**Kick-off: autonomous quadrotor with docking station and battery exchange**

Operators of solar farms, substations and quarries want aerial inspection around the clock with nobody on site. We will build them a quadrotor with a stabilised day and thermal camera, and an outdoor dock that shelters it, launches it and exchanges its battery. We plan 3,000 sets a year. It is a premium product: reliability outranks cost, but cost still counts.

**Dock**
- Closed, at most 750 × 750 mm on the ground and 950 mm high, plugs and cables apart. Open, at most 2.0 m long.
- At most 75 kg without aircraft and batteries, so that two people with straps can place it.
- Stands on M10 ground anchors. Connects to 230 V mains, 2,000 W at most, and to one Ethernet cable.
- IP56. Works from −20 to +40 °C, in rain and frost.
- Opens and closes in wind up to 12 m/s.
- Emergency stop on the outside, for a 22 mm mounting hole to IEC 60947-5-1.

**Aircraft**
- At least 35 minutes in the air on one battery, with its camera and no added load.
- Carries 450 g of added load.
- Guidance puts it down within ±40 mm of the target, both lengthwise and across. The dock must cope with that.

**Together**
- From landing to a locked, charged battery in under one minute, without a person.
- Flights follow one another day and night, so charging must keep up.
- A technician must reach the electrics without taking the dock off its anchors.

Processes and suppliers are open. Please come back with a layout, the sizing behind it, and a plain verdict on each target, including those you miss.

The designer's answer:

**Propellers larger than the box**

I start with the aircraft, because it sets the cabin. I budget 2.6 kg, but my parts add up to about 2.9 kg with a 260 Wh pack (21.4 V × 12.1 Ah), so I size for that. With 381 mm propellers each rotor lifts 7.1 N, which ideally takes 36 W. At 48% overall efficiency, my assumption, four rotors draw 300 W, and electronics add 35 W. With 85% of the pack usable that gives 221 Wh / 335 W, about 40 minutes.

The rotors stand 430 mm apart across, so the spread propellers span 811 mm, more than the dock may measure. Fixed propellers, with the rotors moved in until the tips nearly touch, could be about 350 mm in a 750 mm dock. Rotor power grows by 381/350, and flight drops to 37 minutes, which leaves little for wind or an ageing pack. Longer fixed blades would have to stop at a set angle, for which the motors have no sensor. So the blades fold. Each pair pivots on the bushes of a small die-cast hub, and the covers push them in as they shut, the right one with ribbed gutters at its seam. They fold only while the rotors idle at 60 rpm or more, which avoids eight fold actuators. The controls must therefore keep the covers open if a rotor stands still; that interlock is still to be designed and tested.

**Two halves that tip away**

A single lid would weigh about 12 kg, with its centre 0.4 m above a side pivot: 47 N m when tipped by 90°. Its far edge would then stand 745 mm above ground, higher than the rotors of a parked aircraft. Two halves need about 6 kg × 9.81 × 0.4 m = 24 N m each, and at the 83° to which they open, their seam edges lie at about 486 mm, below those rotors.

Wind of 12 m/s gives 88 Pa. On 0.38 m², with a drag factor of 1.5 and a 0.3 m lever, it adds 15 N m. The sum is 39 N m. A 30 W motor gives 0.095 N m, and through 720:1 at 66% that makes 45 N m at 25°/s. A brake holds the cover without power.

A clutch set to 60 N m protects the gearbox. At that torque the 20 mm stainless shaft sees 38 MPa in torsion, before its keyway's notch effect, and the 3 mm steel channel arm about 113 MPa in bending at a screw hole. Two sealed 6004 bearings carry the shaft, on a plate that stiffens the side wall.

The right cover shuts first and opens last, because its gutters lap under the left one. The roofs fall 7° outward, away from the seam, and a 40 W foil in each shell keeps the seam free of ice.

**Finding the pack after a rough landing**

The pad is a trough. Its walls rise at 55° and widen from 49.5 mm off centre at the floor to 100 mm at the top, so feet up to 45 mm off slide down to within 0.5 mm. Lengthwise, two pushers on one right- and left-handed screw close from up to 100 mm either way. Pushing 2.9 kg at a friction of 0.4 takes 11 N; the drive is rated at 100 N.

I exchange the pack from below. A gripper beside the aircraft would have to hold the pack overhanging, draw it out by its full 146 mm and then lower it. It would also stand in the cabin, where rain falls whenever the covers are open. Below the pad I need one lift, and a shutter closes the opening above it. A shuttle carries three bays at 84 mm pitch: two hold packs, and the free one receives the spent pack.

The pack hangs in the hull on a quarter-turn bar, which drops 1.5 mm behind catches. The lift raises the pack 3 mm, and a servo key turns the bar. Spring contacts and a plunger press the pack down with 38 N, while the aircraft without its pack weighs only about 19 N. Unheld, it would rise with the pack, so two pins enter its flanks first. The lift needs 9 N for the pack, 38 N for the springs and 4 N for itself: 51 N against 80 N rated. Its 2 mm pitch screw locks itself.

At the drives' speeds, one exchange is 1.7 s for the pushers, 0.9 s for the clamps, 5.5 s for the shutter both ways, 10.2 s for four lift strokes, 0.7 s for the key and at most 2.8 s for the shuttle: 22 s of travel.

Pad, clamps, pushers and all rails but the lift's are fixed to one 3 mm aluminium deck. A bridge ties the lift's tower to it, so that everything the pack must pass shares a datum.

**Aircraft structure**

The arms are welded half shells of glass-filled nylon. At 0.45 N m peak torque I expect about 17 N per rotor, so the rear arm's 197 mm gives 3.4 N m at its root. A plain 28 × 3 mm tongue would see about 80 MPa; three gussets bring that to roughly 38 MPa at the first screws. A die-cast frame ties arms, boards and gimbal together and cools the motor board. Each motor is held to 14 A, 56 A in all, through pack contacts for 75 A. The gimbal's motors are rated at 0.04 N m; 0.3 kg hung 5 mm off balance needs 0.015.

**Making 3,000 a year**

The cabinet is laser-cut and bent, mostly in 3 mm sheet: many different panels, none numerous enough to earn a press tool. Bends have an inside radius of one thickness, and corners have relief. Left and right sides use the same parts, turned half round. Covers, liners and pad are moulded in ASA, which stands sunlight unpainted. The shells lean by their 0.6° draft, so that in use the seam stands upright. Bearing blocks, four to a dock, are die-cast and bored.

Motors, rails, screws, supplies, climate unit, chargers and cameras are bought. With 12 A for each charger, chargers, climate unit and controls could draw 38 A at 48 V, or 1,824 W, and the network switch up to 68 W, of which 65 W is for a device that it powers. At 92% supply efficiency that would be 2,057 W from the mains, before the 60 W of the coil that charges the pack aboard. So the controls hold each charger to 10 A. Then 34 A, or 1,632 W, and the switch's 68 W take 1,848 W from the mains, which leaves 152 W for the coil and its losses. The chargers pause while a drive runs. At 10 A each gives about 440 W at 92%, so a pack takes somewhat over 35 minutes.

Cover wiring loops across the pivot and runs up the arm. Leads to the bays hang in a loop under the shuttle. Motor leads run inside the aircraft's arms, and thin leads through the hollow gimbal motors.

Assembly goes upward: feet and floor pan, heavy units, control bulkhead, then the deck, built and aligned on the bench. Sides, end panels, pad, hatch and covers follow. In service the front hatch opens on the control board and mains gear, and the pad lifts off by four screws.

**Verdicts**

- Closed size: met, 650 × 645 × 837 mm over screw heads and stop button, of 750 × 750 × 950 mm allowed.
- Open length: met, 1.8 m of 2.0 m even with both covers at 90°.
- Mass: met on my estimate of 66 kg against 75 kg; to be weighed.
- Anchors, Ethernet, stop button: met. The feet have slots for M10. The stop has two normally closed contacts, one of which drops the drives' contactor.
- 2,000 W: not shown. With the chargers held to 10 A each I get 1,848 W with climate unit, controls and network switch at full load, plus the coil's 60 W and its losses, but the 92% is assumed. The draw must be measured, and the chargers held lower if it is too high.
- 12 m/s: 39 of 45 N m on paper; to be tested.
- IP56: missed for the station as a whole. The cabin is only sheltered and drained, and open under the skirts and at the lamp's notch. The cabinet has gaskets and sealing grommets, two of them round the leads through the deck, where plain ones of 30 mm bore would stand more than nine tenths open. But the pile seal under the shutter and the open return-air hole in the deck are its doubtful spots; to be tested. The deck also stands 4 mm off the front and rear panels, over about 510 mm each, and is open at the bend relief of its corners and by 0.5 mm round the air duct: these gaps need foam strips and sealant, and the shutter a rubber lip instead of pile. The return air needs a closed duct to the climate unit; the cabinet's cooling must then be worked out again. A sealed cabin would need new covers; is IP56 for the cabinet alone enough for the buyer?
- −20 to +40 °C: open; the cabinet's heat balance at both ends has to be worked out, then tested.
- 35 minutes: 40 estimated; to be tested.
- 450 g: missed for now, because the hull lacks a mounting point. The frame needs one for the load; its place and the balance have to be worked out. Take-off mass would be 3.35 kg, or 33 N, against about 68 N of peak thrust. The aircraft is 0.3 kg above the 2.6 kg I budgeted.
- Landing scatter: to be tested. Across, the walls catch 45 mm on paper. Lengthwise the pushers' reach covers it, but beyond about 20 mm aft the front motor pods rest on the pad's crests until a pusher slides them off.
- Exchange under a minute: 22 s of travel leaves room for settling and checks; to be tested.
- Charging between flights: met on paper, since two packs wait while one flies: each has two flights, about 80 minutes, for a charge of somewhat over 35.
- Access to the electrics: met for control board and mains gear, through the hatch. Missed for power supply, backup converter and climate unit: their screws come from below the floor, where only 50 mm is free. They must be screwed down from above; how they come out past the deck has to be worked out, as it does for the chargers on the side walls and the network switch behind the bulkhead.
- Reliability: not shown. Flying day and night means about 35 exchanges a day; the life of packs, blade pivots, covers and exchanger must be calculated and proved by endurance runs.
- Cost: not costed.

One danger remains: the covers have no safety edge. The clutch limits the drive's push to roughly 110 N at the roof, but 190 N at the seam's lower end and 370 N where the front wall's free edge shuts beside the stop button, 0.162 m above the pivot, so sites must keep people clear. That is not enough: seam, outer sides and the free edges of front and rear walls need pressure-sensitive edges that stop and reverse the drives, for which the 3 mm seam must be widened, and the force that remains must be measured. Neither these edges nor the changes named in the verdicts are in the model that follows; without them it cannot be released.

design.py (build123d, millimetres) builds the pieces and their assembly, and ends with product, the parts list, where each made piece names the folder of its shop programs. Its other words: bodies: what moves as one, the first standing still; joins: how the copies of a body hold; joints: a tree, each at 0 in the pose drawn; stops: copies that meet at the end of a range; couples: gears, screws, belts and cables; followers: pushed along until they touch; cables: drawn only; order: each copy with the way it comes from, and how far; show: about six seconds of the product at work; bends: pressed aside as the other moves; yearly: how many are made in a year; spec: the ratings, loads, sizes and flows of such a product; drives: what moves each axis; tools: tool points with their payload; balances: it walks, flies, swims or balances; unit: two parts of one bought reducer or screw. Part 1 of 6:

FILE: design.py
"""Drone station with battery exchange, and its quadrotor."""

import functools
import math

from build123d import *


FRONT, SIDE = Plane.XZ, Plane.YZ  # (x, z) with heights toward -y; (y, z) with heights toward +x
DRAFT = 1
SHEET, THIN = 3, 2  # bent at an inside radius of one thickness
CLEAR = {2: 2.4, 3: 3.4, 4: 4.5, 5: 5.5, 6: 6.6, 10: 11}  # clearance holes
PRESS_NUTS, NUT_SHANK = {3: (4.5, 7, 3), 4: (5.5, 8, 3.2), 5: (6.5, 9, 4), 6: (8, 11, 5)}, 2  # hole, body, height
NUT_HOLE = {d: sizes[0] for d, sizes in PRESS_NUTS.items()}

# Base. Whatever belongs to a side is drawn for the right one; the left is the same, turned half round.
BASE_X, BASE_Y, FOOT_H, RETURN, FLANGE = 285, 290, 50, 19, 30
FLOOR, SIDE_X, NICHE_X, NICHE_Z, SEAM_Z, SIDE_TOP = FOOT_H + SHEET, BASE_X - SHEET, 255, 190, 256, 396
FOOT_L, FOOT_DEPTH, FOOT_TOE, FOOT_SCREW_X, FOOT_SCREW_Y = 138, 52, 64, 20, 22
PAN_SCREW_Z, DECK_SCREW_Z = 68, 355
EDGE_SCREWS = [(s * 267, z) for s in (1, -1) for z in (124, 215, 315)]
SILL_SCREWS = [(s * 226, PAN_SCREW_Z) for s in (1, -1)]
PAN_SCREWS = [(y, PAN_SCREW_Z) for y in (-200, 0, 200)]
DECK_SCREWS = [(s * y, DECK_SCREW_Z) for s in (1, -1) for y in (48, 135, 160)]
SEAM_PLATE, SEAM_SCREWS = (-52, 52, 197, 276), [(s * 42, z) for s in (1, -1) for z in (208, 267)]
CHARGER_Z, CHARGER_SCREWS = 314, [(48, 300), (-48, 300), (0, 328)]
SPLICE, SPLICE_SCREWS = (-279, 279, 241, 281), [(y, 274) for y in (228, -152, -198, -244)] + [(s * y, 247) for s in (1, -1) for y in (250, 266)]
HARNESS_HOLE, MOTOR_HOLE, SENSOR_HOLE, GROMMET = (0, 232), (246, 94), (-78, 140), 14
VENT_ROWS, VENT_X, VENT, VENT_SEAL = range(100, 245, 14), (-100, 0, 100), (88, 7), (-161, 161, 82, 266)
FRONT_STUD, REAR_STUD, SIDE_STUD, STUD_L = (200, 100), (-200, 100), (150, 112), 12  # earth of each panel
WIDE_WAY, LEAD_WAY = 36, 9  # holes for cables, in grommets
SIDE_LEADS = {"Harness": 9, "Motor": 6, "Sensor": 3}  # cables through the sides; each has a sealing grommet of its own size
SERVICE_STUD, WINDOW_STUD, HATCH_STUD = (-120, 122), (96, 122), (139, 119)  # earth of the hatch's three pieces

# Hatch and controls on the front panel
HATCH = [(-245, 122, 8), (-203, 80, 8), (178, 80, 10), (178, 382, 6), (-205, 382, 8), (-245, 342, 8)]
HATCH_H, HATCH_SEAT, HATCH_RIM, HATCH_WALL, HOOD_H, GASKET = 25, 20, 6, 3.5, 31, 1
HATCH_FACE = HATCH_SEAT + 2 * GASKET  # the frame lies between two gaskets
HATCH_ROWS = [96 + 61 * k for k in range(5)]
HATCH_RIBS = [(-212, -22, 356), (-203, -22, 366), (4, 160, 356), (4, 160, 366)]  # from, to, height
BIG_PLATE = [(-237, 126, 4), (-199, 88, 4), (-4, 88, 3), (-4, 349, 3), (-225, 349, 4), (-237, 337, 4)]
BIG_SCREWS = [(-14, z) for z in HATCH_ROWS] + [(-226, z) for z in HATCH_ROWS[1:4]] + [(x, z) for x in (-160, -87) for z in HATCH_ROWS[::4]]
SMALL_PLATE = [(2, 88, 3), (170, 88, 3), (170, 349, 3), (2, 349, 3)]
SMALL_SCREWS = [(x, z) for x in (11, 162) for z in HATCH_ROWS] + [(87, z) for z in HATCH_ROWS[::4]]
HATCH_WAYS = [[(-214, 134, 6), (-188, 108, 6), (-26, 108, 6), (-26, 328, 6), (-214, 328, 6)], [(23, 108, 6), (150, 108, 6), (150, 328, 6), (23, 328, 6)]]
WINDOW_AT, WINDOW = (87, 220), (134, 126)
STOP_AT, STOP_HOLE = (222, 302), 22.3  # IEC 60947-5-1 mounting hole
DATA_AT, AERIAL_AT, MAINS_AT, EARTH_AT = (214, 231), (214, 196), (214, 155), (200, -170)
SOCKET_HOLE, AERIAL_HOLE, SOCKET_PLATE = 24.5, 16.5, (192, 236, 132, 256)

# Electrics
BULKHEAD_Y, BULKHEAD = -222, (-232, 176, 340)  # left, right, top
BULKHEAD_SCREWS = [(x, BULKHEAD_Y + 18) for x in (-200, -45, 150)]
BULKHEAD_WAYS = [(-190, 110), (-130, 110), (-70, 110), (110, 110), (-120, 315)]
CONTROL_AT, CONTROL_BOARD, CONTROL_HOLES, STANDOFF = (-120, 222), (160, 110), (74, 49), 10
CONTROL_PORTS = {"supply": (-62, -44), "drive power": (-48, -44), "network": (64, 12), "aerial": (70, -16),
                 **{name: (-33 + 13.7 * k, -44) for k, name in enumerate(("left cover", "shutter", "front clamp", "rear clamp", "pushers", "shuttle", "lift", "right cover"))},
                 "left harness": (-57, 44), "right harness": (-37, 44), "left angle": (-20, 44), "right angle": (-7, 44), "servo": (6, 44), "lamp": (17, 44),
                 "units": (28, 44), "stop": (43, 44), "contactor": (58, 44)}
SWITCH_AT, SWITCH, SWITCH_SCREWS = (16, 152), (90, 56, 24), [(30, 0), (-30, 0)]  # Ethernet, behind the bulkhead
RAIL_AT, RAIL_L, RAIL_SCREW = (88, 220), 150, 67  # 35 mm top-hat rail, EN 60715
SUPPLY_AT, SUPPLY = (-170, -40), (127, 295, 41)
PROTECTOR_AT, PROTECTOR, PROTECTOR_SCREWS = (-18, -135), (84, 24, 14), [(24, -7), (-24, -7)]  # on the supply's terminals
BACKUP_AT, BACKUP = (170, -40), (100, 160, 45)
CLIMATE_AT, CLIMATE = (0, 202), (340, 156, 215)
DUCT_AT, DUCT_D, UNIT_SCREW_IN, RETURN_AIR = (142, 220), 50, 20, (-100, 0, 216, 252)
TRAY, TRAY_H, DRAINS, DRAIN_D = (524, 280), 6, [(-232, 124), (232, -124)], 10  # rain that passes the pad's slots runs out under the floor

# Pad
RIM_X, RIM_Y, RIM_Z, LEDGE_Z, PAD_WALL = 291, 296, 372, 425, 4.2
BAND_X, BAND_Y, BAND_DRAFT, PAD_Z, GABLE_X, GABLE_RISE = 276, 284, 3, 475, 160, 19
TROUGH_Z, TROUGH_Y, KNEE_Y, GUIDE_WALL = 403, 49.5, 100, 3  # the floor centres the aircraft's feet to 0.5
TROUGH_FLANGE, PAD_LIP, PAD_PIN = 66, 2.5, (-125, -25)  # the floor's upturned edges, the lips round its openings, its dowel
FLOOR_RIB_Y, FLOOR_RIBS = 52, [(-1, -230, 8), (1, -89, 62), (1, 201, 236)]  # stand on the deck, clear of shutter and pushers: side, from, to
HOOD_Z, HOOD_WALL, HOOD = 438, 2, [(42, 70), (232, 70), (232, 124, 12), (184, 252, 16), (100, 252, 16), (42, 124, 12)]
HOOD_RIM = GUIDE_WALL + 0.1  # leaves room for the glue
CREST_X, CREST_Y, CREST_Z, HUMP_FOOT = 128, 200, 538, [(258, 128), (160, 252)]
GUIDE_SCREWS = [(s * 253, y) for s in (1, -1) for y in (165, 258)]
PAD_SCREWS = [(s * 250, t * 34) for s in (1, -1) for t in (1, -1)]
PAD_VENTS, PAD_VENT_X, VENT_PANEL = (84, 93, 102, 111), (68, 226), (60, 256, 76, 118)
MARKER, MARKER_H, MARKER_EYE = (-30, 62, 208, 241), 1.2, (-12, 226, 20)
LAMP_Z, LAMP_HOLE = 406, (0, 438)

# Covers, as they stand when shut
PIVOT_X, PIVOT_Z, COVER_OPEN, COVER_MOST = 285, 140, 83, 90
COVER_X, COVER_Y, COVER_FOOT, COVER_TOP, ROOF_FALL = 320, 320, 150, 672, 7
COVER_WALL, COVER_DRAFT, COVER_BEVEL, COVER_CORNER, COVER_ROUND, SEAM_GAP = 4.2, 0.6, 18, 96, 12, 1.6
LEG_X, BROW_Z, BROW_BEVEL = 260, 398, 58
NOTCH = {"left": (62, 515), "right": (28, 455)}  # width at the brow, height at the seam
LINER_IN, LINER_WALL, STEP_X, STEP_Z, LINER_RIBS = COVER_WALL + 1, 3, 232, 562, (62, 116, 170)
LINER_SCREWS, CUP_DEPTH, CUP_FLOOR = [(x, s * y) for x, y in ((60, 130), (140, 272)) for s in (1, -1)], 9, 1.7
SEAL_T, SEAL_W, SEAL_FOOT, HEATER_W, HEATER_LEAD = 4.4, 9, 518, 30, (22, 62)
BROW_BRUSH, BRUSH_T = (70, 278, 410), 6  # from, to, height
SHELL_STEP, SHELL_STEP_Y, SHELL_STEP_Z = 0.6, (28, 270), 492  # inside the skirt, on both sides of the arm
GUTTER_Z, GUTTER_L, GUTTER_REACH, GUTTER_IN, SEAM_LAP = 572, 146, 42, 11, 582
FIN_Y, FIN_DEPTH, KEEPER, CABIN_CAMERA_X, JUNCTION = 33, 104, (28, 220), 140, (262, 0)
MAST_X, MAST_Y, MAST_Z, MAST_FLANGE, MAST_PCD, MAST_BRIM, MAST_RING = 220, 150, 656, 150, 128, 3, 4
MAST_H, MAST_FOOT, MAST_D, SENDER_D, POD_Z = 146, 102, 38, 20, 52
CUP_D, CUP_R, CUP_Z, CUP_HUB, CUP_WALL, STEM, CUP_TURN = 38, 46, 160, 22, 2.4, 7, 10

# Pivot
SHAFT_D, HUB_SEAT, BEARING_D, BEARING_W, SHOULDER_Y, SHAFT_END = 20, 25, 42, 12, 27, 70  # 6004 bearings
JOURNAL, BEARING_SEAT, KEY_FIT = SHAFT_D + 0.01, BEARING_D - 0.02, 0.02  # k5, N7 and P9
SENSOR_SCREWS, SENSOR_EAR = [(17.3, 17.3), (17.3, -17.3)], 3
PLATE_T, PLATE = 5, (-53, 116, 97, 183)
BLOCK_R, BLOCK_L, BLOCK_BASE, BLOCK_HOLE, BLOCK_SCREW = 28, 16, 78, 36, 32.5
BLOCK_H = PIVOT_X - NICHE_X - PLATE_T
HUB_R, HUB_L, HUB_TAIL, HUB_SCREWS = 22, 40, 56, (26, 47)
HUB_KEY, END_KEY, END_KEY_Y = (8, 7, 32), (6, 6, 20), 58  # DIN 6885 keys: width, height, length
ARM_W, ARM_DEPTH, ARM_TOP, WASHER, ARM_SCREWS = 52, 19, 548, 1.6, [(s * 11, z) for s in (1, -1) for z in (370, 525)]
SLEEVE = (6.2, 8, 4)  # takes a screw's force past the shell's wall: bore, outside, length
COUPLING_Y, COUPLING_D, COUPLING_L, GEAR_SHAFT, GEAR_KEY = 46, 56, 48, 16, (5, 2, 22)  # key: width, proud, length
COUPLING_SCREWS = [(JOURNAL / 2, 9), (GEAR_SHAFT / 2, 40)]  # radius of the shaft, place
MOUNT_Y, MOUNT_L, GEAR_D, GEAR_L, GEAR_PCD, STRAP_Y, STRAP_SCREW = 98, 12, 56, 156, 46, 216, 35

# Exchanger
PACK_X, BAY_PITCH, DECK_Z, DECK_SKIRT = -15, 84, 383, 40
PACK_WAY, LIFT_WAY = (152, 76), (110, 50)
RAIL_H, RAIL_PITCH, CARRIAGE_HOLES = 13, 25, (10, 10)  # size 12 miniature rail with its carriage
SHUTTLE_Z, SHUTTLE_X, SHUTTLE_Y, SHUTTLE_RAIL_X, SHUTTLE_RAIL_L = 290, 85, 128, 107, 225
BAY_H, BAY_WALL, BAY_REST, BAY_SCREWS = 34, 2, 9, [(64, -30), (-64, 30)]
MOTOR_AXIS, MOTOR_FACE, MOTOR_HOLES, BRACKET_W, BRACKET_SCREWS = 31, 42, 15.5, 44, [(-22, 12), (-22, -12)]  # NEMA 17
NUT_AXIS, NUT_W, NUT_HOLES, NUT_SCREWS, SCREW_D = 16, 24, 8, [(-15, 6), (-15, -6)], 8
LEADS = {"shuttle": 4, "shutter": 4, "lift": 2, "pushers": 4}  # Tr8x4, and Tr8x2, which locks itself
SHUTTLE_MOTOR_Y, SHUTTLE_NUT_Y, LONG_SCREW, SHORT_SCREW, TWIN_SCREW = 220, 110, 200, 160, 450
SHUTTER, SHUTTER_ARM, SHUTTER_RUN, SHUTTER_RAIL_Y, SHUTTER_SCREW_Y, SHUTTER_MOTOR_X = (172, 96), 34, 166, -90, -165, -4
SHUTTER_DROP, SHUTTER_JOGGLE = 4, (-56, -68)  # its plate runs under the pushers
PUSHERS, PUSHER_RUN = {"front pusher": (-108, 1), "rear pusher": (81.5, -1)}, 100  # middle when shut on the hull, and the way it shuts
PUSHER_W, PUSHER_NECK, PUSHER_H, PUSHER_RAIL_Y, PUSHER_SCREW_Y, PUSHER_MOTOR_X = 30, 16, 13.5, 75, 165, 214
CARRIAGE_L, STOP_D, STOP_H, STOP_Y, PROXIMITY, PROXIMITY_Y = 45, 8, 10, -11, (19, 6, 6), 17.5  # buffers and home sensors beside the rails
CLAMP_X, CLAMP_Y, CLAMP_PIN, CLAMP_RUN = -22, 100, 42, 14
TABLE_Z, TABLE, COLUMN_FOOT, LIFT_MOTOR_Z = 282, (104, 44), 114, 104
LIFT_RAIL_X, LIFT_SCREW_X, LIFT_CARRIAGE_Z, LIFT_RAIL_L, TOWER_TOP = -18, 29, 137, 175, 288
TOWER_Y, TOWER_X, TOWER_SCREWS = TABLE[1] / 2 + RAIL_H, (-48, 56), [(-25, 22), (34, 22)]
BRIDGE_X, BRIDGE_Y, BRIDGE_Z, BRIDGE_LIP = (-149, 119), (47, 90), 262, (-24, 32)  # ties the tower's top to the deck
BRIDGE_SCREWS, BRIDGE_STUDS, FITTED = [(-14, 279), (22, 279)], [(x, y) for x in (-168, 138) for y in (57, 80)], 0.2  # their holes have no more play than this
CLIP, CLIP_WAY, CLIP_DROP, CLIP_X, CLIP_Y = (24, 10, 20), (20, 7.4), 14, 55, (20, -106)  # cable saddles under the shuttle
SERVO_SCREWS, KEY_D, KEY_PINS = [(x, y) for x in (-22, -32) for y in (9, -9)], 23, 7.8
DECK_WAYS, COIL, COIL_AT = [(-170, -196), (-170, 196)], (80, 32), (-19, 37)  # the coils face each other across the trough's rear wall
DECK_LEADS = {"Front": [(0, 0, 4), (9, 0, 4), (0, -9, 3)], "Rear": [(-9, 0, 5), (0, 0, 4), (9, 0, 4)]}  # cables through the deck's ways: x, y, diameter; each way has its own sealing grommet

# Pack
PACK, PACK_WALL, PACK_FOOT, PACK_RIB_X, CONTACT_X, CONTACT = (146, 70, 70), 1.5, 8, 46, 64, (10, 28)
PACK_KEY, POLES = 12, [(x, 5.2 * k) for x in (2.4, -2.4) for k in range(-2, 3)]  # one bevelled corner lets it in one way only; plus, data and minus
LOCK, LOCK_Z, LOCK_PIVOT, LOCK_PLAY, PACK_PLAY = (84, 16, 3), 2.4, 6, 0.2, 0.25
DETENT_R, DETENT, DETENT_BALL, DETENT_OUT, TRACK_W = 20.5, (4, 5), 3, 0.9, 3  # a ball plunger in the bar, on a ring of the case
CATCH_H, PACK_LIFT, PIN_STROKE, PLUNGER_X = 1.5, 3, 3.5, -85  # the bar passes the hull's catches only with the pack raised against its springs

# Aircraft: nose toward -x, feet at z = 0, the rotors' middle at x = 0
HOVER = (-70, 0, 1060)
ROTOR_X, ROTOR_Y, PROP_D, PROP_TURN = 171, 215, 381, {"front left": -42, "front right": 50, "rear left": 47, "rear right": -37}
SKIN, BELLY_Z, HULL_DRAFT, FLARE_Z, NOSE_Z, PART_Z = 1.6, 4, 1.2, 88, 102, 118
PACK_Z = BELLY_Z + 1.25 * SKIN - LOCK_Z
HULL_PLAN = [(-92.5, 16, 30), (-101, 35, 30), (-124, 50, 3.5), (66, 50, 23)]
DECK_PLAN = [(-176, 25, 16), (-157, 48, 10), (-96, 64, 14), (-62, 60, 40), (4, 60, 40), (33, 71, 10), (83, 36, 14)]
CROWN = [(118, 1, 1), (124, 0.995, 0.985), (130, 0.98, 0.94), (135, 0.95, 0.84), (138, 0.9, 0.68)]  # height, length and width of the canopy
DOME_X, DOME_D, DOME_Z, BEACON_X, TOWER_PLAN, TOWER_Z = -100, 82, 149, -92, (38, 76, 19), 172
GRILLE_AT, GRILLE, REAR_EYE, NOSE_EYE = (-24, 62), (82, 48), (62, 25), (-166.5, 36.5, 140)
SCANNER_Z, ANTENNA_AT, ANTENNA, RIM_LIP = 156, (-113, 145), (25, 25, 7), 2
AIR_WAY, AIR_WAY_Z, BLOWER, LANDING_EYE = (56, 24), 68, (30, 30, 8), (-62, -42)
ARM_SLEEVE, ARM_GAP = (3.2, 4.5, 3, 7.5, 1), 0.7  # bore, outside, length, and its flange; the gap that a foam band seals
ARMS = {"front": dict(root=(-126, 56), rotor=(-ROTOR_X, ROTOR_Y), pod=142), "rear": dict(root=(58, 53.5), rotor=(ROTOR_X, ROTOR_Y), pod=189)}
ARM_ROWS = [(0, 21, 11), (0.06, 18.2, 10.9), (0.14, 15.8, 10.7), (0.25, 14.2, 10.4), (0.4, 13.4, 10.1), (0.88, 12.5, 9.5)]  # along, half width, half height
ARM_IN, TONGUE, TONGUE_SCREWS, POD_D, POD_H = 8, (31, 28, 3), [(x, y) for y in (7, -7) for x in (-13, -26)], 48, 26
AERIAL_ALONG, AERIAL, STUB_ALONG = 0.62, (25, 12, 43), 0.47
MOTOR_D, MOTOR_H, MOTOR_PCD, BLADE_PIVOT, BLADE_ROOT, BUSH_D, PROP_HUB = 38, 21, 24, 12, 4, 6, (40, 16, 2)
BLADE_ROWS = [(11, 9, 0, 3, 0), (19, 12, 0, 3, 0), (30, 25, 14, 3.2, 2), (44, 36, 20, 3.1, 4), (62, 39, 19, 2.8, 4.5), (88, 36, 15, 2.4, 3.5),
              (118, 30, 12, 2, 2), (148, 22, 10, 1.6, 0.5), (168, 15, 9, 1.3, -1.5), (PROP_D / 2 - BLADE_PIVOT, 7, 8, 1.1, -4)]  # along, chord, pitch, thickness, lead
FRAME_Z, FRAME_T, FRAME_SCREWS, CANOPY_SCREWS, CANOPY_SEAT = 104, 2, [(-154, 31), (32, 55.5)], [(-76, 44), (10, 44)], 126
ESC_AT, ESC_BOARD, ESC_HOLES, ESC_Z, PHASE_PITCH = -33, (96, 72), (44, 32), 112, 11.8
FIN_TOP, GAP_PAD, SPAR_Y, SPAR_H, LINK = 110.5, (76, 58, 2), 47.5, 10, (76, 50, 6)
FLIGHT_AT, FLIGHT_BOARD, FLIGHT_HOLES, FLIGHT_Z = -24, (108, 68), (46, 22), 96
MOTOR_PORTS = {"plus": (42, 5), "minus": (42, -5), **dict(zip(PROP_TURN, [(x, y) for x in (-23, 23) for y in (-32, 32)]))}
FLIGHT_PORTS = {"gimbal": (-47, 0), "beacon": (-9, 27), "satellite": (-9, -27), "scanner": (8, 27), "motor board": (8, -27),
                "blowers": (-30, 27), "link": (-28, -27), "battery": (30, 27), "lock": (30, -27)}
PAN_X, PAN_Z, DAMPERS, DAMPER_H = -152, 100, (13.5, 15), 7
TILT_X, TILT_Z, YOKE_X, GIMBAL_T, GIMBAL_D, GIMBAL_H, GIMBAL_HOLES, GIMBAL_BORE = -166, 49, -122, 2.5, 26, 13, 8.5, 5
CAMERA, CAMERA_W, CAMERA_WALL, BEZEL = (-33, 30, 31), 29, 1.5, (23, 22)
LENSES = [(-10, 10, 18), (-10, -10.5, 18), (11, 12, 11), (11, -11.5, 13), (14, 1, 6)]  # y, z, diameter


# ---------------------------------------------------------------- outlines and bodies
def slope(degrees):
    return math.tan(math.radians(degrees))


def polar(radius, degrees):
    return radius * math.cos(math.radians(degrees)), radius * math.sin(math.radians(degrees))


def ring(radius, count, first=0):
    return [polar(radius, first + 360 * k / count) for k in range(count)]


def four(x, y):
    return [(x, y), (-x, y), (-x, -y), (x, -y)]


def span(x0, x1, y0, y1, r=0):
    """The corners of a rectangle."""
    return [(x0, y0, r), (x1, y0, r), (x1, y1, r), (x0, y1, r)]


def oblong(length, width, r=0, x=0, y=0):
    return span(x - length / 2, x + length / 2, y - width / 2, y + width / 2, r)


def mirrored(half):
    """A whole outline from its half on the +y side."""
    return half + [(x, -y, *r) for x, y, *r in reversed(half)]


def outline(points, plane=Plane.XY):
    """A face through corners (x, y) or (x, y, radius)."""
    spots, arcs = [Vector(p[0], p[1]) for p in points], []
    for k, (at, p) in enumerate(zip(spots, points)):
        r = p[2] if len(p) > 2 else 0
        u, v = (spots[k - 1] - at).normalized(), (spots[(k + 1) % len(spots)] - at).normalized()
        half = math.acos(max(-1, min(1, u.dot(v)))) / 2
        arcs.append((at + u * (r / math.tan(half)), at + (u + v).normalized() * (r / math.sin(half) - r), at + v * (r / math.tan(half))) if r else (at,))
    edges = []
    for arc, following in zip(arcs, arcs[1:] + arcs[:1]):
        edges += [Edge.make_three_point_arc(*arc)] if len(arc) == 3 else []
        edges += [Edge.make_line(arc[-1], following[0])] if (arc[-1] - following[0]).length > 1e-6 else []
    face = Face(Wire(edges))
    return plane * (face if face.normal_at().Z > 0 else -face)


def inset(points, by):
    """The same outline, smaller by so much all round."""
    spots, out = [Vector(p[0], p[1]) for p in points], []
    way = math.copysign(1, sum(a.cross(b).Z for a, b in zip(spots, spots[1:] + spots[:1])))
    for k, (at, p) in enumerate(zip(spots, points)):
        u, v = (at - spots[k - 1]).normalized(), (spots[(k + 1) % len(spots)] - at).normalized()
        to = at + Vector(-u.Y - v.Y, u.X + v.X) * (way * by / (1 + u.dot(v)))
        out.append((to.X, to.Y, max(p[2] - by * math.copysign(1, way * u.cross(v).Z), 0.3) if len(p) > 2 and p[2] else 0))
    return out


def stack(levels, plane=Plane.XY, ruled=True):
    """A loft through outlines, each given as (height, corners)."""
    return Solid.make_loft([outline(points, plane.offset(z)).outer_wire() for z, points in levels], ruled)


def prism(points, z0, z1, plane=Plane.XY):
    return Solid.extrude(outline(points, plane.offset(z0)), plane.z_dir * (z1 - z0))


def drafted(points, z0, z1, draft=DRAFT, plane=Plane.XY):
    """A prism of that outline at z0, which narrows toward z1."""
    return stack([(z0, points), (z1, inset(points, abs(z1 - z0) * slope(draft)))], plane)


def peg(x, y, d, z0, z1, draft=0, plane=Plane.XY):
    """A round post of diameter d at z0, which narrows toward z1."""
    foot = Plane(plane.from_local_coords((x, y, z0)), x_dir=plane.x_dir, z_dir=plane.z_dir * (z1 - z0))
    high = abs(z1 - z0)
    return Solid.make_cone(d / 2, d / 2 - high * slope(draft), high, foot) if draft else Solid.make_cylinder(d / 2, high, foot)


def turned(points):
    """A body of revolution about z through corners (radius, z)."""
    return Solid.revolve(outline(points, Plane.XZ), 360, Axis.Z)


def faceted(blank, facets, wall=0, radius=0):
    """What is left of a blank under its facets (point, outward normal), each moved in by wall, with their edges rounded."""
    planes = [Plane(Vector(at) - Vector(out).normalized() * wall, z_dir=out) for at, out in facets]
    for plane in planes:
        blank = blank.split(plane, Keep.BOTTOM)
    shared = [e for e in blank.edges() if sum(abs((e.center() - p.origin).dot(p.z_dir)) < 1e-4 for p in planes) > 1]
    return blank.fillet(radius - wall, shared) if radius else blank


def strip(points, t=SHEET):
    """The section of a bent sheet: its one face runs through the points, and its metal lies to their left."""
    spots, near, far = [Vector(*p) for p in points], [], []
    for k, at in enumerate(spots):
        u = (at - spots[k - 1] if k else spots[1] - at).normalized()
        v = (spots[k + 1] - at).normalized() if k + 1 < len(spots) else u
        to, turn = at + Vector(-u.Y - v.Y, u.X + v.X) * (t / (1 + u.dot(v))), u.cross(v).Z
        outer, inner = (0, 0) if abs(turn) < 1e-9 else (2 * t, t) if turn > 0 else (t, 2 * t)
        near.append((at.X, at.Y, outer))
        far.append((to.X, to.Y, inner))
    return near + far[::-1]


def boss(x, y, root, tip, screw):
    """A moulded boss from root to tip, and the pilot hole of its thread-forming screw."""
    way = math.copysign(1, tip - root)
    return peg(x, y, 2 * screw, tip, root - way, -0.6), peg(x, y, 0.8 * screw, tip, root + way * 0.3, 0.5)


def seat(at, up, x=None):
    """The place of a piece whose z points along up."""
    return Location(Plane(at, x_dir=x, z_dir=up))


def seats(spots, z, plane=Plane.XY, way=1):
    """The places of screws whose heads bear on that plane at height z."""
    return [seat(plane.from_local_coords((x, y, z)), plane.z_dir * way) for x, y in spots]


def both(spots):
    """Places on the +y side, with their twins."""
    return [(x, s * y) for x, y in spots for s in (1, -1)]


def moved(spots, x, y):
    return [(p[0] + x, p[1] + y, *p[2:]) for p in spots]


def shifted(x=0, y=0, z=0):
    return Location((x, y, z))


def turn(degrees, axis=(0, 0, 1), at=(0, 0, 0)):
    return Location(at) * Location((0, 0, 0), axis, degrees) * Location(at).inverse()


# ---------------------------------------------------------------- base
def unit_screws(at, size):
    return moved(four(size[0] / 2 - UNIT_SCREW_IN, size[1] / 2 - UNIT_SCREW_IN), *at)


FOOT_AT = [(s * (BASE_X - FOOT_L / 2), t * BASE_Y) for t in (-1, 1) for s in (-1, 1)]
FOOT_SCREWS = [(x + s * FOOT_SCREW_X, y - math.copysign(FOOT_SCREW_Y, y)) for x, y in FOOT_AT for s in (1, -1)]
UNIT_SCREWS = unit_screws(SUPPLY_AT, SUPPLY) + unit_screws(BACKUP_AT, BACKUP) + unit_screws(CLIMATE_AT, CLIMATE)
BLOCK_SCREWS = [(y, PIVOT_Z + s * BLOCK_SCREW) for y in (-SHOULDER_Y - BLOCK_L / 2, SHOULDER_Y + BLOCK_L / 2, MOUNT_Y + MOUNT_L / 2) for s in (1, -1)]
STRAP_SCREWS = [(STRAP_Y, PIVOT_Z + s * STRAP_SCREW) for s in (1, -1)]
INNER_Y = BASE_Y - SHEET


def make_foot():
    with BuildPart() as foot:
        extrude(outline(strip([(FOOT_SCREW_Y + 12, FOOT_H), (0, FOOT_H), (0, 0), (FOOT_DEPTH, 0)]), SIDE), FOOT_L / 2, both=True)
        half = [(FOOT_L / 2, 0), (FOOT_L / 2, 3 * SHEET), (FOOT_TOE / 2, FOOT_DEPTH, 4)]
        extrude(outline(half + [(-x, *rest) for x, *rest in reversed(half)]), FOOT_H, mode=Mode.INTERSECT)
        with Locations((FOOT_SCREW_X, FOOT_SCREW_Y, FOOT_H), (-FOOT_SCREW_X, FOOT_SCREW_Y, FOOT_H)):
            Hole(NUT_HOLE[6] / 2, SHEET)
        with BuildSketch():  # drops over a set M10 anchor; a ring spanner reaches the nut from the side
            with Locations((0, FOOT_DEPTH - 20)):
                SlotOverall(24, CLEAR[10] + 3)
        extrude(amount=SHEET, mode=Mode.SUBTRACT)
    return foot.part


def make_floor_pan():
    x, top = NICHE_X - SHEET, FOOT_H + FLANGE
    with BuildPart() as pan:
        extrude(outline(strip([(-x, top), (-x, FOOT_H), (x, FOOT_H), (x, top)]), FRONT), INNER_Y - 3 * SHEET, both=True)
        extrude(outline(strip([(-INNER_Y, top), (-INNER_Y, FOOT_H), (INNER_Y, FOOT_H), (INNER_Y, top)]), SIDE), x - 3 * SHEET, both=True)
        with Locations(*seats(FOOT_SCREWS, FOOT_H) + seats([EARTH_AT], FOOT_H)):
            Hole(CLEAR[6] / 2, SHEET)
        for spots, d in ((UNIT_SCREWS + moved(TOWER_SCREWS, PACK_X, TOWER_Y), CLEAR[4]), (DRAINS, GROMMET)):
            with Locations(*seats(spots, FOOT_H)):
                Hole(d / 2, SHEET)
        with Locations(*seats(BULKHEAD_SCREWS, FOOT_H),
                       *[place for s in (1, -1) for place in seats(PAN_SCREWS, s * x, SIDE) + seats(SILL_SCREWS, s * INNER_Y, FRONT)]):
            Hole(NUT_HOLE[4] / 2, SHEET)
    return pan.part


def end_panel():
    """What front and rear panel have in common."""
    with BuildPart() as panel:
        section = strip([(-BASE_X, RETURN - BASE_Y), (-BASE_X, -BASE_Y), (BASE_X, -BASE_Y), (BASE_X, RETURN - BASE_Y)])
        extrude(outline(section, Plane.XY.offset(FOOT_H)), LEDGE_Z - PAD_WALL - FOOT_H)
        with Locations(*seats(EDGE_SCREWS + SILL_SCREWS, BASE_Y, FRONT)):
            Hole(CLEAR[4] / 2, SHEET)
    return panel.part


def make_front_panel():
    blank = end_panel()
    with BuildPart() as panel:
        add(blank)
        extrude([outline(way, FRONT.offset(INNER_Y)) for way in HATCH_WAYS], SHEET, mode=Mode.SUBTRACT)
        for spots, d in ((BIG_SCREWS + SMALL_SCREWS, NUT_HOLE[4]), ([FRONT_STUD], 4), ([STOP_AT], STOP_HOLE), ([DATA_AT, MAINS_AT], SOCKET_HOLE), ([AERIAL_AT], AERIAL_HOLE)):
            with Locations(*seats(spots, BASE_Y, FRONT)):
                Hole(d / 2, SHEET)
    return panel.part


def make_rear_panel():
    blank = end_panel()
    with BuildPart() as panel:
        add(blank)
        with BuildSketch(FRONT.offset(INNER_Y)):  # air for the climate unit
            with Locations(*[(x, z) for x in VENT_X for z in VENT_ROWS]):
                SlotOverall(*VENT)
        extrude(amount=SHEET, mode=Mode.SUBTRACT)
        with Locations(*seats([REAR_STUD], BASE_Y, FRONT)):
            Hole(4 / 2, SHEET)
    return panel.part


def side_flanges(x, reach):
    """The section of a side panel whose flanges reach in (-) or out (+) from its inner face at x."""
    if reach > 0:
        return strip([(x + reach, INNER_Y), (x, INNER_Y), (x, -INNER_Y), (x + reach, -INNER_Y)])
    return strip([(x + reach, -INNER_Y), (x + SHEET, -INNER_Y), (x + SHEET, INNER_Y), (x + reach, INNER_Y)])


def make_lower_side():
    """Its niche takes half of the cover's gear motor."""
    inner, flush = NICHE_X - SHEET, SIDE_X - SHEET
    with BuildPart() as side:
        extrude(outline(strip([(flush, SEAM_Z), (flush, NICHE_Z), (inner, NICHE_Z), (inner, FOOT_H)]), FRONT), INNER_Y - 3 * SHEET, both=True)
        extrude(outline(side_flanges(inner, 26), Plane.XY.offset(FOOT_H)), NICHE_Z - 3 * SHEET - FOOT_H)
        extrude(outline(side_flanges(flush, -23), Plane.XY.offset(SEAM_Z)), NICHE_Z + 2 * SHEET - SEAM_Z)
        for spots, x, d in ((PAN_SCREWS, NICHE_X, CLEAR[4]), (BLOCK_SCREWS, NICHE_X, CLEAR[6]), (STRAP_SCREWS, NICHE_X, NUT_HOLE[4]), ([MOTOR_HOLE, SENSOR_HOLE], NICHE_X, GROMMET),
                            ([SIDE_STUD], NICHE_X, 4), (SEAM_SCREWS[::2], SIDE_X, NUT_HOLE[4]), (SPLICE_SCREWS[4:], SIDE_X, CLEAR[3]), ([HARNESS_HOLE], SIDE_X, GROMMET)):
            with Locations(*seats(spots, x, SIDE)):
                Hole(d / 2, SHEET)
        with Locations(*[place for s in (1, -1) for place in seats(EDGE_SCREWS[:2], s * INNER_Y, FRONT)]):
            Hole(NUT_HOLE[4] / 2, SHEET)
    return side.part


def make_upper_side():
    with BuildPart() as side:
        extrude(outline(side_flanges(SIDE_X - SHEET, -23), Plane.XY.offset(SIDE_TOP)), SEAM_Z + 0.8 - SIDE_TOP)
        for spots, d in ((DECK_SCREWS + CHARGER_SCREWS, CLEAR[4]), (SPLICE_SCREWS[:4], CLEAR[3])):
            with Locations(*seats(spots, SIDE_X, SIDE)):
                Hole(d / 2, SHEET)
        with Locations(*seats(SEAM_SCREWS[1::2], SIDE_X, SIDE), *[place for s in (1, -1) for place in seats(EDGE_SCREWS[2:3], s * INNER_Y, FRONT)]):
            Hole(NUT_HOLE[4] / 2, SHEET)
    return side.part


def make_seam_plate():
    with BuildPart() as plate:
        extrude(outline(span(*SEAM_PLATE, 5), SIDE.offset(SIDE_X)), SHEET)
        for spots, d in ((SEAM_SCREWS, CLEAR[4]), ([HARNESS_HOLE], 26)):
            with Locations(*seats(spots, SIDE_X, SIDE)):
                Hole(d / 2, SHEET)
    return plate.part


def splice(thick, hole):
    """Lies in x, y as a side does in y, z."""
    with BuildPart() as part:
        extrude(outline(span(*SPLICE, 3)), thick)
        for spots, d in ((SPLICE_SCREWS, hole), (SEAM_SCREWS[1::2], 10)):
            with Locations(*spots):
                Hole(d / 2)
    return part.part


def make_splice_strip():
    """Backs the seam between a side's two sheets."""
    return splice(SHEET, 3)


def make_splice_gasket():
    return splice(GASKET + 0.2, CLEAR[3])  # squeezed by a sixth


def make_bulkhead():
    """Carries control board and mains gear behind the hatch"""
    left, right, top = BULKHEAD
    with BuildPart() as wall:
        extrude(outline(strip([(BULKHEAD_Y, top), (BULKHEAD_Y, FLOOR), (BULKHEAD_Y + FLANGE, FLOOR)]), SIDE.offset(left)), right - left)
        with Locations(*seats(BULKHEAD_SCREWS, FLOOR)):
            Hole(CLEAR[4] / 2, SHEET)
        for spots, d in ((BULKHEAD_WAYS, WIDE_WAY), (moved(four(*CONTROL_HOLES), *CONTROL_AT), 3), (moved([(RAIL_SCREW, 0), (-RAIL_SCREW, 0)], *RAIL_AT), NUT_HOLE[4]),
                         (moved(SWITCH_SCREWS, *SWITCH_AT), CLEAR[4])):
            with Locations(*seats(spots, -BULKHEAD_Y, FRONT)):
                Hole(d / 2, SHEET)
    return wall.part


def bare_board(size, *holes):
    with BuildPart() as board:
        extrude(outline(oblong(*size, 3)), 1.6)
        for spots, d in holes:
            with Locations(*spots):
                Hole(d / 2)
    return board.part


def make_control_board():
    pegs = moved([(-5.7, -3.7), (5.7, -3.7)], *CONTROL_PORTS["network"])  # of the RJ45 socket
    return bare_board(CONTROL_BOARD, (four(*CONTROL_HOLES), 3.2), (pegs, 3.2))


def pipe(d, wall, length):
    with BuildPart() as part:
        with BuildSketch():
            Circle(d / 2)
            Circle(d / 2 - wall, mode=Mode.SUBTRACT)
        extrude(amount=length)
    return part.part


def make_duct():
    """Leads cooled air up into the hood behind the rear guide's vents"""
    return pipe(DUCT_D, 2, HOOD_Z + 8 - FLOOR - CLIMATE[2])


def make_drain_pipe():
    """From the tray, flush with the deck, to below the floor"""
    return pipe(DRAIN_D, 1, DECK_Z - FOOT_H + DRAIN_D)


# The hatch's pieces lie in x, y as the front panel does in x, z
def hatch_room(wall=HATCH_WALL):
    return drafted(inset(HATCH, wall), -1, HATCH_SEAT - wall, 2)


def make_hatch_frame():
    with BuildPart() as frame:
        add(drafted(HATCH, 0, HOOD_H, 1.5))
        add(drafted(inset(HATCH, HATCH_RIM - 0.6), HOOD_H + 1, HATCH_SEAT, 3), mode=Mode.SUBTRACT)
        add(drafted(span(-300, 300, 0, HATCH_ROWS[-1] - 4), HOOD_H + 1, HATCH_H, 40), mode=Mode.SUBTRACT)  # leaves the drip hood
        add(hatch_room(), mode=Mode.SUBTRACT)
        add([drafted(span(x0, x1, z - 2, z + 2, 1.9), HATCH_SEAT - 1, HATCH_H, 4) for x0, x1, z in HATCH_RIBS])
        add([peg(x, y, 10, 0, HATCH_SEAT - 1, -2) for x, y in BIG_SCREWS + SMALL_SCREWS])
        add([peg(x, y, CLEAR[4], HATCH_SEAT, 0, -2) for x, y in BIG_SCREWS + SMALL_SCREWS], mode=Mode.SUBTRACT)
        extrude([outline(way) for way in HATCH_WAYS], HOOD_H, mode=Mode.SUBTRACT)
        extrude(outline(oblong(26, 26, 4, *HATCH_STUD), Plane.XY.offset(HATCH_SEAT - HATCH_WALL)), SHEET)  # lug of the earth stud
        with Locations(HATCH_STUD):
            Hole(4 / 2)
    return frame.part


HATCH_SEAL = BIG_PLATE[:2] + SMALL_PLATE[1:3] + BIG_PLATE[4:]


def hatch_gasket(edge):
    with BuildPart() as gasket:
        extrude(outline(edge), GASKET + 0.2)  # squeezed by a sixth
        extrude([outline(way) for way in HATCH_WAYS], SHEET, mode=Mode.SUBTRACT)
        with Locations(*BIG_SCREWS + SMALL_SCREWS):
            Hole(CLEAR[4] / 2)
    return gasket.part


def make_hatch_gasket():
    return hatch_gasket(HATCH_SEAL)


def make_frame_gasket():
    return hatch_gasket(HATCH)


VENT_FOAM, CORNER_FOAM, KERB, PILE = 10, 12, (4, 6), 4


def soft_frame(edge, wide, thick):
    with BuildPart() as frame:
        extrude(outline(edge), thick)
        extrude(outline(inset(edge, wide)), thick, mode=Mode.SUBTRACT)
    return frame.part


def make_vent_gasket():
    """Squeezed by 30% between rear panel and climate unit, so that the vents reach only the condenser"""
    return soft_frame(span(*VENT_SEAL, 13), 11, VENT_FOAM)


def make_kerb():
    """Keeps what drips off the shutter out of the deck's opening"""
    return soft_frame(inset(oblong(*PACK_WAY, 5), -KERB[0]), *KERB)


def make_kerb_seal():
    """A pile strip on the kerb, which the shutter presses down by a quarter"""
    return soft_frame(inset(oblong(*PACK_WAY, 5), -KERB[0]), KERB[0], PILE)


def make_tray_rim():
    """Runs round pack opening and vents, and leaves the deck's cable ways dry"""
    return soft_frame(oblong(*TRAY, 10), KERB[0], TRAY_H)


def make_corner_seal():
    """Fills the bend relief at each end of the niche's shelf, squeezed by a quarter"""
    with BuildPart() as seal:
        Box(SIDE_X - NICHE_X + SHEET, 5 * SHEET, CORNER_FOAM, align=(Align.CENTER, Align.CENTER, Align.MIN))
    return seal.part


def make_pan_seal():
    """Sealant in the bend relief at a corner of the floor pan, about its middle height"""
    inner = NICHE_X - SHEET
    with BuildPart() as seal:
        extrude(outline(span(inner - 3 * SHEET, inner + SHEET, INNER_Y - 3 * SHEET, INNER_Y)), 2 * SHEET, both=True)
        extrude(outline(span(inner, BASE_X, 0, INNER_Y + 0.1, 2 * SHEET)), 2 * SHEET, both=True, mode=Mode.SUBTRACT)
    return seal.part


def make_service_plate():
    with BuildPart() as plate:
        extrude(outline(BIG_PLATE), SHEET)
        with Locations(*BIG_SCREWS):
            Hole(CLEAR[4] / 2)
        with Locations(SERVICE_STUD):
            Hole(4 / 2)
    return plate.part


def make_window_plate():
    with BuildPart() as plate:
        extrude(outline(SMALL_PLATE), SHEET)
        extrude(outline(inset(oblong(*WINDOW, 14, *WINDOW_AT), 10)), SHEET, mode=Mode.SUBTRACT)
        with Locations(*SMALL_SCREWS):
            Hole(CLEAR[4] / 2)
        with Locations(WINDOW_STUD):
            Hole(4 / 2)
    return plate.part


def make_socket_plate():
    with BuildPart() as plate:
        extrude(outline(span(*SOCKET_PLATE, 5)), THIN)
        for spots, d in (([DATA_AT, MAINS_AT], SOCKET_HOLE), ([AERIAL_AT], AERIAL_HOLE)):
            with Locations(*spots):
                Hole(d / 2)
    return plate.part


def make_window():
    with BuildPart() as window:
        with BuildSketch():
            RectangleRounded(*WINDOW, 4)
        extrude(amount=THIN)
    return window.part


# ---------------------------------------------------------------- pad
TROUGH_LEAN = (KNEE_Y - TROUGH_Y) / (PAD_Z - TROUGH_Z)


def trough_y(z, behind=0):
    """The trough's wall at height z, or a plane so far behind it."""
    return TROUGH_Y + (z - TROUGH_Z) * TROUGH_LEAN + behind * math.hypot(1, TROUGH_LEAN)


def gable(below):
    """All that lies so far below the pad's top, which rises toward the covers' seam."""
    z = PAD_Z - below
    return prism([(-400, 300), (400, 300), (400, z), (GABLE_X, z), (0, z + GABLE_RISE, 120), (-GABLE_X, z), (-400, z)], -400, 400, FRONT)


def surround_body(wall=0):
    floor, behind = TROUGH_Z - wall, GUIDE_WALL + 0.3 + wall
    rim = inset(oblong(2 * RIM_X, 2 * RIM_Y, 10), wall)
    band = inset(oblong(2 * BAND_X, 2 * BAND_Y, 18), wall)
    with BuildPart() as body:
        add(drafted(band, LEDGE_Z - 10, PAD_Z + 30, BAND_DRAFT))
        add(gable(GUIDE_WALL + 0.2 + wall), mode=Mode.INTERSECT)
        add(drafted(rim, RIM_Z - bool(wall), LEDGE_Z - wall))
        knee = PAD_Z - GUIDE_WALL - wall
        half = [(trough_y(floor, behind), floor), (trough_y(knee - 5, behind), knee - 5), (trough_y(knee, behind) + 15, knee + 5), (trough_y(knee, behind) + 30, 520)]
        extrude(outline(half + [(-y, z) for y, z in reversed(half)], SIDE), 400, both=True, mode=Mode.SUBTRACT)
    return body.part


def screw_cup(x, y, top, depth=CUP_DEPTH):
    """A sunk cup that takes another piece's boss: its body, and its hollow."""
    return peg(x, y, 14.4, top - depth - CUP_FLOOR, top - 1.5, -2), peg(x, y, 9.4, top - depth, top + 3, -2)


def hatch_notch():
    (left, top, _), (right, _, _) = HATCH[4], HATCH[3]
    return prism([(left - 16, RIM_Z - 1), (right + 4, RIM_Z - 1), (right + 2, top + 2, 3), (left - 2, top + 2, 3)], BASE_Y, RIM_Y + 1, FRONT)


def pad_cups():
    """For the guides' bosses, and for the screws that hold the pad on the deck from above."""
    return ([screw_cup(x, y, PAD_Z - GUIDE_WALL) for x, y in both(GUIDE_SCREWS)]
            + [(peg(x, y, 14.4, DECK_Z, TROUGH_Z - 1.5, -2), peg(x, y, 9.4, DECK_Z + SHEET, TROUGH_Z + 3, -2)) for x, y in PAD_SCREWS])


def floor_ways():
    """The pack's way, and a slot for each pusher, through which its head passes when it stands open"""
    slots = [sorted((x + way * (PUSHER_NECK / 2 + 1), x - way * (PUSHER_RUN + PUSHER_W / 2 + 1))) for x, way in PUSHERS.values()]
    return [oblong(*PACK_WAY, 5, PACK_X)] + [span(*ends, -2.4, 2.4, 0.5) for ends in slots]


def pad_surround_blank():
    outer, room, cups, under = surround_body(), surround_body(PAD_WALL), pad_cups(), TROUGH_Z - PAD_WALL
    with BuildPart() as pad:
        add(outer)
        add(room, mode=Mode.SUBTRACT)
        add([drafted(span(-236, 236, s * TROUGH_FLANGE, s * 256, 12), TROUGH_Z - 8, 520, -DRAFT) for s in (1, -1)], mode=Mode.SUBTRACT)  # under the guides
        add([drafted(oblong(10, 20, 0, CLAMP_X, s * (TROUGH_FLANGE + 0.5)), TROUGH_Z - 8, 440, -DRAFT) for s in (1, -1)], mode=Mode.SUBTRACT)  # for the clamps' pins
        add([drafted(inset(way, -2), TROUGH_Z - 1, TROUGH_Z + PAD_LIP) for way in floor_ways()])  # run-off passes these lips, and leaves at the trough's ends
        add([drafted(way, under, TROUGH_Z + PAD_LIP + 1, -0.6) for way in floor_ways()], mode=Mode.SUBTRACT)
        add([drafted(span(x0, x1, s * FLOOR_RIB_Y - 1.3, s * FLOOR_RIB_Y + 1.3), under + 1, DECK_Z) for s, x0, x1 in FLOOR_RIBS])
        add([body for body, _ in cups] + [peg(*PAD_PIN, 8.5, DECK_Z, under + 1, -0.6)])
        add([hollow for _, hollow in cups] + [peg(*PAD_PIN, 4 + FITTED, under, DECK_Z, -0.5)], mode=Mode.SUBTRACT)
        with Locations(*seats(both(GUIDE_SCREWS), PAD_Z - GUIDE_WALL - CUP_DEPTH)):
            Hole(4.3 / 2, 3)
        with Locations(*seats(PAD_SCREWS, DECK_Z)):
            Hole(5.5 / 2, SHEET)
        add(hatch_notch(), mode=Mode.SUBTRACT)
    return pad.part


def drilled(blank, *holes):
    """A moulding or casting with its drilled holes, each given as (places, diameter, depth)."""
    with BuildPart() as piece:
        add(blank)
        for places, d, depth in holes:
            with Locations(*places):
                Hole(d / 2, depth)
    return piece.part


LAMP_WAY = (seats([LAMP_HOLE], BAND_Y, FRONT), 5, 8)


def make_pad_surround():
    return drilled(pad_surround_blank(), LAMP_WAY)


def guide_body(wall=0):
    """The rear guide as a solid: deck, gable and hump, behind the trough's wall."""
    z, (near, far) = PAD_Z - wall, HUMP_FOOT
    facets = [((0, KNEE_Y + 7, PAD_Z), (0, PAD_Z - CREST_Z, CREST_Y - KNEE_Y - 7)), ((0, 0, CREST_Z), (0, 0, 1)),
              ((0, far[1] + 14, PAD_Z), (0, CREST_Z - PAD_Z, far[1] - CREST_Y - 12))]
    for s in (1, -1):
        a, b, c = Vector(s * near[0], near[1], PAD_Z), Vector(s * far[0], far[1], PAD_Z), Vector(s * CREST_X, CREST_Y + 8, CREST_Z)
        facets.append((a, (b - a).cross(c - a) * s))
    with BuildPart() as body:
        add(faceted(prism(span(-400, 400, 0, 400), z - 3, 600), facets, wall, 18))
        add(prism([(1.1 * GABLE_X, z - 0.1 * GABLE_RISE), (0, z + GABLE_RISE, 120), (-1.1 * GABLE_X, z - 0.1 * GABLE_RISE)], -310, -CREST_Y, FRONT))
        add(drafted(inset(span(*MARKER, 5), wall), CREST_Z + MARKER_H - wall, CREST_Z - 40, -8))  # plinth of the landing marker
        extrude(outline([(trough_y(380, wall), 380), (320, 380), (320, z), (trough_y(z, wall), z, 12 - wall)], SIDE), 320, both=True)
    return body.part


def make_pad_guide():
    outer, room, under = guide_body(), guide_body(GUIDE_WALL), PAD_Z - GUIDE_WALL
    bosses = [boss(x, y, under, under - CUP_DEPTH, 3.9) for x, y in GUIDE_SCREWS]
    plan = span(-BAND_X + 0.5, BAND_X - 0.5, 0, BAND_Y - 0.5, 17)
    with BuildPart() as guide:
        add(outer)
        add(room, mode=Mode.SUBTRACT)
        add(drafted(plan, TROUGH_Z, 600, 1.5), mode=Mode.INTERSECT)
        add([drafted(span(*PAD_VENT_X, y - 1.75, y + 1.75, 1.5), 490, 440, 0.6) for y in PAD_VENTS], mode=Mode.SUBTRACT)
        add([drafted(oblong(11, 13, 2, s * CLAMP_X, TROUGH_Y + 9), 440, TROUGH_Z - 1) for s in (1, -1)], mode=Mode.SUBTRACT)  # for the clamp's pin
        add(drafted(span(*VENT_PANEL, 4), 500, 430) - guide_body(0.8), mode=Mode.SUBTRACT)
        x, y, d = MARKER_EYE
        add(peg(x, y, d, CREST_Z, CREST_Z + 2 * MARKER_H, 5) - peg(x, y, d - 4, CREST_Z, CREST_Z + 2 * MARKER_H, -5))
        add([body for body, _ in bosses])
        add([hole for _, hole in bosses], mode=Mode.SUBTRACT)
    return guide.part


def hood_body(wall=0):
    return drafted(inset(HOOD, wall), HOOD_Z + wall, CREST_Z + 10, -DRAFT)


def make_air_hood():
    """Shuts off the rear guide's vents, so that the duct's air must cross the cabin to the front guide's"""
    under, r = guide_body(HOOD_RIM), DUCT_D / 2 + 0.3
    with BuildPart() as hood:
        add(hood_body())
        add(hood_body(HOOD_WALL), mode=Mode.SUBTRACT)
        add(under, mode=Mode.INTERSECT)
        add(turned([(0, HOOD_Z), (r + 1, HOOD_Z), (r, HOOD_Z + 1), (r, HOOD_Z + HOOD_WALL), (0, HOOD_Z + HOOD_WALL)]).moved(shifted(*DUCT_AT)), mode=Mode.SUBTRACT)
    return hood.part


# ---------------------------------------------------------------- covers
def roof_z(x, below=0):
    return COVER_TOP - x * slope(ROOF_FALL) - below * math.hypot(1, slope(ROOF_FALL))


def leaning(x, z):
    """A cover leans by its draft in the mould, so that side wall and seam stand upright in use."""
    return x - (z - PIVOT_Z) * slope(COVER_DRAFT)


@functools.cache
def cover_body(wall=0):
    """The cover's skin, or the room within a wall; it runs on past seam and foot."""
    lean, top = slope(COVER_DRAFT), roof_z(COVER_X)
    x, y = leaning(COVER_X, top), leaning(COVER_Y, top)
    facets = [((0, 0, COVER_TOP), (slope(ROOF_FALL), 0, 1)), ((x, 0, top), (1, 0, lean)), ((x - COVER_BEVEL, 0, roof_z(x - COVER_BEVEL)), (1, 0, 0.9))]
    for s in (1, -1):
        facets += [((0, s * y, top), (0, s, lean)), ((x - COVER_BEVEL, s * y, top), (1, s, 2 * lean)),
                   ((0, s * (y - COVER_BEVEL), COVER_TOP), (slope(ROOF_FALL), s, 1)), ((x - COVER_CORNER, s * y, roof_z(x - COVER_CORNER)), (1, s * 0.9, 1.05))]
    return faceted(prism(span(-60, 400, -400, 400), COVER_FOOT - 50, 800), facets, wall, COVER_ROUND)


def seam_edge(hand):
    """A cover seen from the front: the seam, and the notch in which the lamp shows."""
    wide, high = NOTCH[hand]
    return [(400, 720), (leaning(SEAM_GAP, 720), 720), (leaning(SEAM_GAP, high), high, 10), (wide, BROW_Z, 10)]

def shell_edge(hand):
    return seam_edge(hand) + [(LEG_X - BROW_BEVEL, BROW_Z, 14), (LEG_X - 3, BROW_Z - BROW_BEVEL, 14), (LEG_X, COVER_FOOT), (400, COVER_FOOT)]


def liner_edge(hand):
    return seam_edge(hand) + [(LEG_X + 20, BROW_Z, 10), (LEG_X + 26, STEP_Z - LINER_WALL), (400, STEP_Z - LINER_WALL)]


PIVOT = (PIVOT_X, 0, PIVOT_Z)
UPRIGHT = turn(-COVER_DRAFT, (0, 1, 0), PIVOT)  # the arm's frame within a cover's
ARM_X = COVER_X - COVER_WALL
SHELL_SCREWS = [(5, spot) for spot in ARM_SCREWS] + [(6, (0, PIVOT_Z + z)) for z in HUB_SCREWS]
MAST_SCREWS = ring(MAST_PCD / 2, 6, 30)


def mast_seat(wall=0):
    return peg(MAST_X, MAST_Y, MAST_FLANGE + 4 - 2 * wall, MAST_Z - wall, MAST_Z - 26, -4)


def mast_holes():
    return [peg(x, y, 3.2, MAST_Z, MAST_Z - 12, 0.5) for x, y in moved(MAST_SCREWS, MAST_X, MAST_Y)] + [peg(MAST_X, MAST_Y, 20, MAST_Z, MAST_Z - 6, DRAFT)]


def shell_blank(hand):
    left = hand == "left"
    bosses = [boss(x, y, roof_z(x, COVER_WALL), roof_z(x, LINER_IN) - CUP_DEPTH, 3.9) for x, y in LINER_SCREWS]
    steps = [prism(span(COVER_X - 16, COVER_X, s * SHELL_STEP_Y[0], s * SHELL_STEP_Y[1]), SHELL_STEP_Z, COVER_TOP) for s in (1, -1)]
    room = cover_body(COVER_WALL).cut(*[step - cover_body(COVER_WALL + SHELL_STEP) for step in steps])
    with BuildPart() as shell:
        add(cover_body())
        if left:
            add(mast_seat())
            add(mast_seat(COVER_WALL), mode=Mode.SUBTRACT)
        add(room, mode=Mode.SUBTRACT)
        extrude(outline(shell_edge(hand), FRONT), 400, both=True, mode=Mode.INTERSECT)
        add([body for body, _ in bosses])
        add([hole for _, hole in bosses], mode=Mode.SUBTRACT)
        if left:
            add([peg(x, y, 8, MAST_Z - COVER_WALL - 5, MAST_Z - 2, -DRAFT) for x, y in moved(MAST_SCREWS, MAST_X, MAST_Y)])
            add(mast_holes(), mode=Mode.SUBTRACT)
    return shell.part


SHELL_HOLES = [([UPRIGHT * seats([spot], COVER_X, SIDE)[0]], SLEEVE[1] + 0.2, 2 * COVER_WALL) for _, spot in SHELL_SCREWS]


def make_left_shell():
    return drilled(shell_blank("left"), *SHELL_HOLES)


def make_right_shell():
    return drilled(shell_blank("right"), *SHELL_HOLES)


def liner_body(wall=0):
    """The liner follows the shell, but for a step along the outer edge that hides the wiring."""
    step = [(STEP_X - wall, STEP_Z - wall, 8 + wall), (400, STEP_Z - wall), (400, 720), (STEP_X - wall - 8, 720)]
    return cover_body(LINER_IN + wall) - prism(step, -400, 400, FRONT)


def liner_cups():
    return [screw_cup(x, y, roof_z(x, LINER_IN)) for x, y in LINER_SCREWS]


def liner_y(z):
    """The inner face of the liner's rear wall."""
    return leaning(COVER_Y, z) - LINER_IN - LINER_WALL


def cover_liner(hand):
    outer, room, cups = liner_body(), liner_body(LINER_WALL), liner_cups()
    ribs = [drafted(oblong(1.4, 20, 0, x, s * (liner_y(BROW_Z) - 1)), 560, 700, -0.5) for x in LINER_RIBS for s in (1, -1)]
    with BuildPart() as liner:
        add(outer)
        add(room, mode=Mode.SUBTRACT)
        extrude(outline(liner_edge(hand), FRONT), 400, both=True, mode=Mode.INTERSECT)
        add([rib & cover_body(LINER_IN + 1) for rib in ribs])
        add([body for body, _ in cups])
        add([hollow for _, hollow in cups], mode=Mode.SUBTRACT)
        with Locations(*[(x, y, roof_z(x, LINER_IN) - CUP_DEPTH) for x, y in LINER_SCREWS]):
            Hole(4.3 / 2, 3)
        add(prism(span(COVER_X - 30, COVER_X, -9, 9, 4), STEP_Z - 4, STEP_Z + 1), mode=Mode.SUBTRACT)  # cable way
        add(peg(*HEATER_LEAD, 5, COVER_TOP, COVER_TOP - 20, -DRAFT), mode=Mode.SUBTRACT)  # the heater's lead
    return liner.part


def make_left_liner():
    return cover_liner("left")


def make_right_liner():
    return cover_liner("right")


def seal_outline(near, far):
    """A band from near to far inside the rim, across the roof and down both walls, seen along x."""
    top, y = roof_z(leaning(SEAM_GAP, COVER_TOP)), leaning(COVER_Y, COVER_TOP)
    half = [(leaning(COVER_Y, SEAL_FOOT - 50), SEAL_FOOT - 50, 0), (y, top - COVER_BEVEL, COVER_ROUND), (y - COVER_BEVEL, top, COVER_ROUND)]
    rim = half + [(-y, *rest) for y, *rest in reversed(half)]
    outer, inner = ([(y, max(z, SEAL_FOOT), r) for y, z, r in inset(rim, by)] for by in (near, far))
    return outer + inner[::-1]


def make_seam_seal():
    """A lip on a flat foot; the other cover bends it over by 1.2, with about 5 N in all."""
    with BuildPart() as seal:
        extrude(outline(seal_outline(0.5, SEAL_W)), 1)
        add(stack([(1, seal_outline(SEAL_W - 2.5, SEAL_W - 0.5)), (SEAL_T, seal_outline(0.8, 2.8))]))
    return seal.part


def gutter_section(t=LINER_WALL):
    return [(26, 0), (3, 0), (-8, GUTTER_IN), (-GUTTER_REACH, GUTTER_IN), (-GUTTER_REACH, GUTTER_IN + t), (-7, GUTTER_IN + t), (4, t), (26, t)]


def make_gutter():
    """Laps the seam from inside, and sweeps the blades in. It lies with its foot on z = 0, and the seam at x = 0."""
    with BuildPart() as gutter:
        extrude(outline(gutter_section(), FRONT), GUTTER_L / 2, both=True)
        add([drafted(span(-GUTTER_REACH + 1, -4, y - 1, y + 1), GUTTER_IN + 1, 3) for y in range(-70, 71, 28)])
        add(drafted(span(-GUTTER_REACH, -GUTTER_REACH + 2.5, -GUTTER_L / 2, GUTTER_L / 2), GUTTER_IN, 5))
        extrude(outline(gutter_section()[4:] + [(26, 30), (-GUTTER_REACH, 30)], FRONT), GUTTER_L, both=True, mode=Mode.SUBTRACT)
    return gutter.part
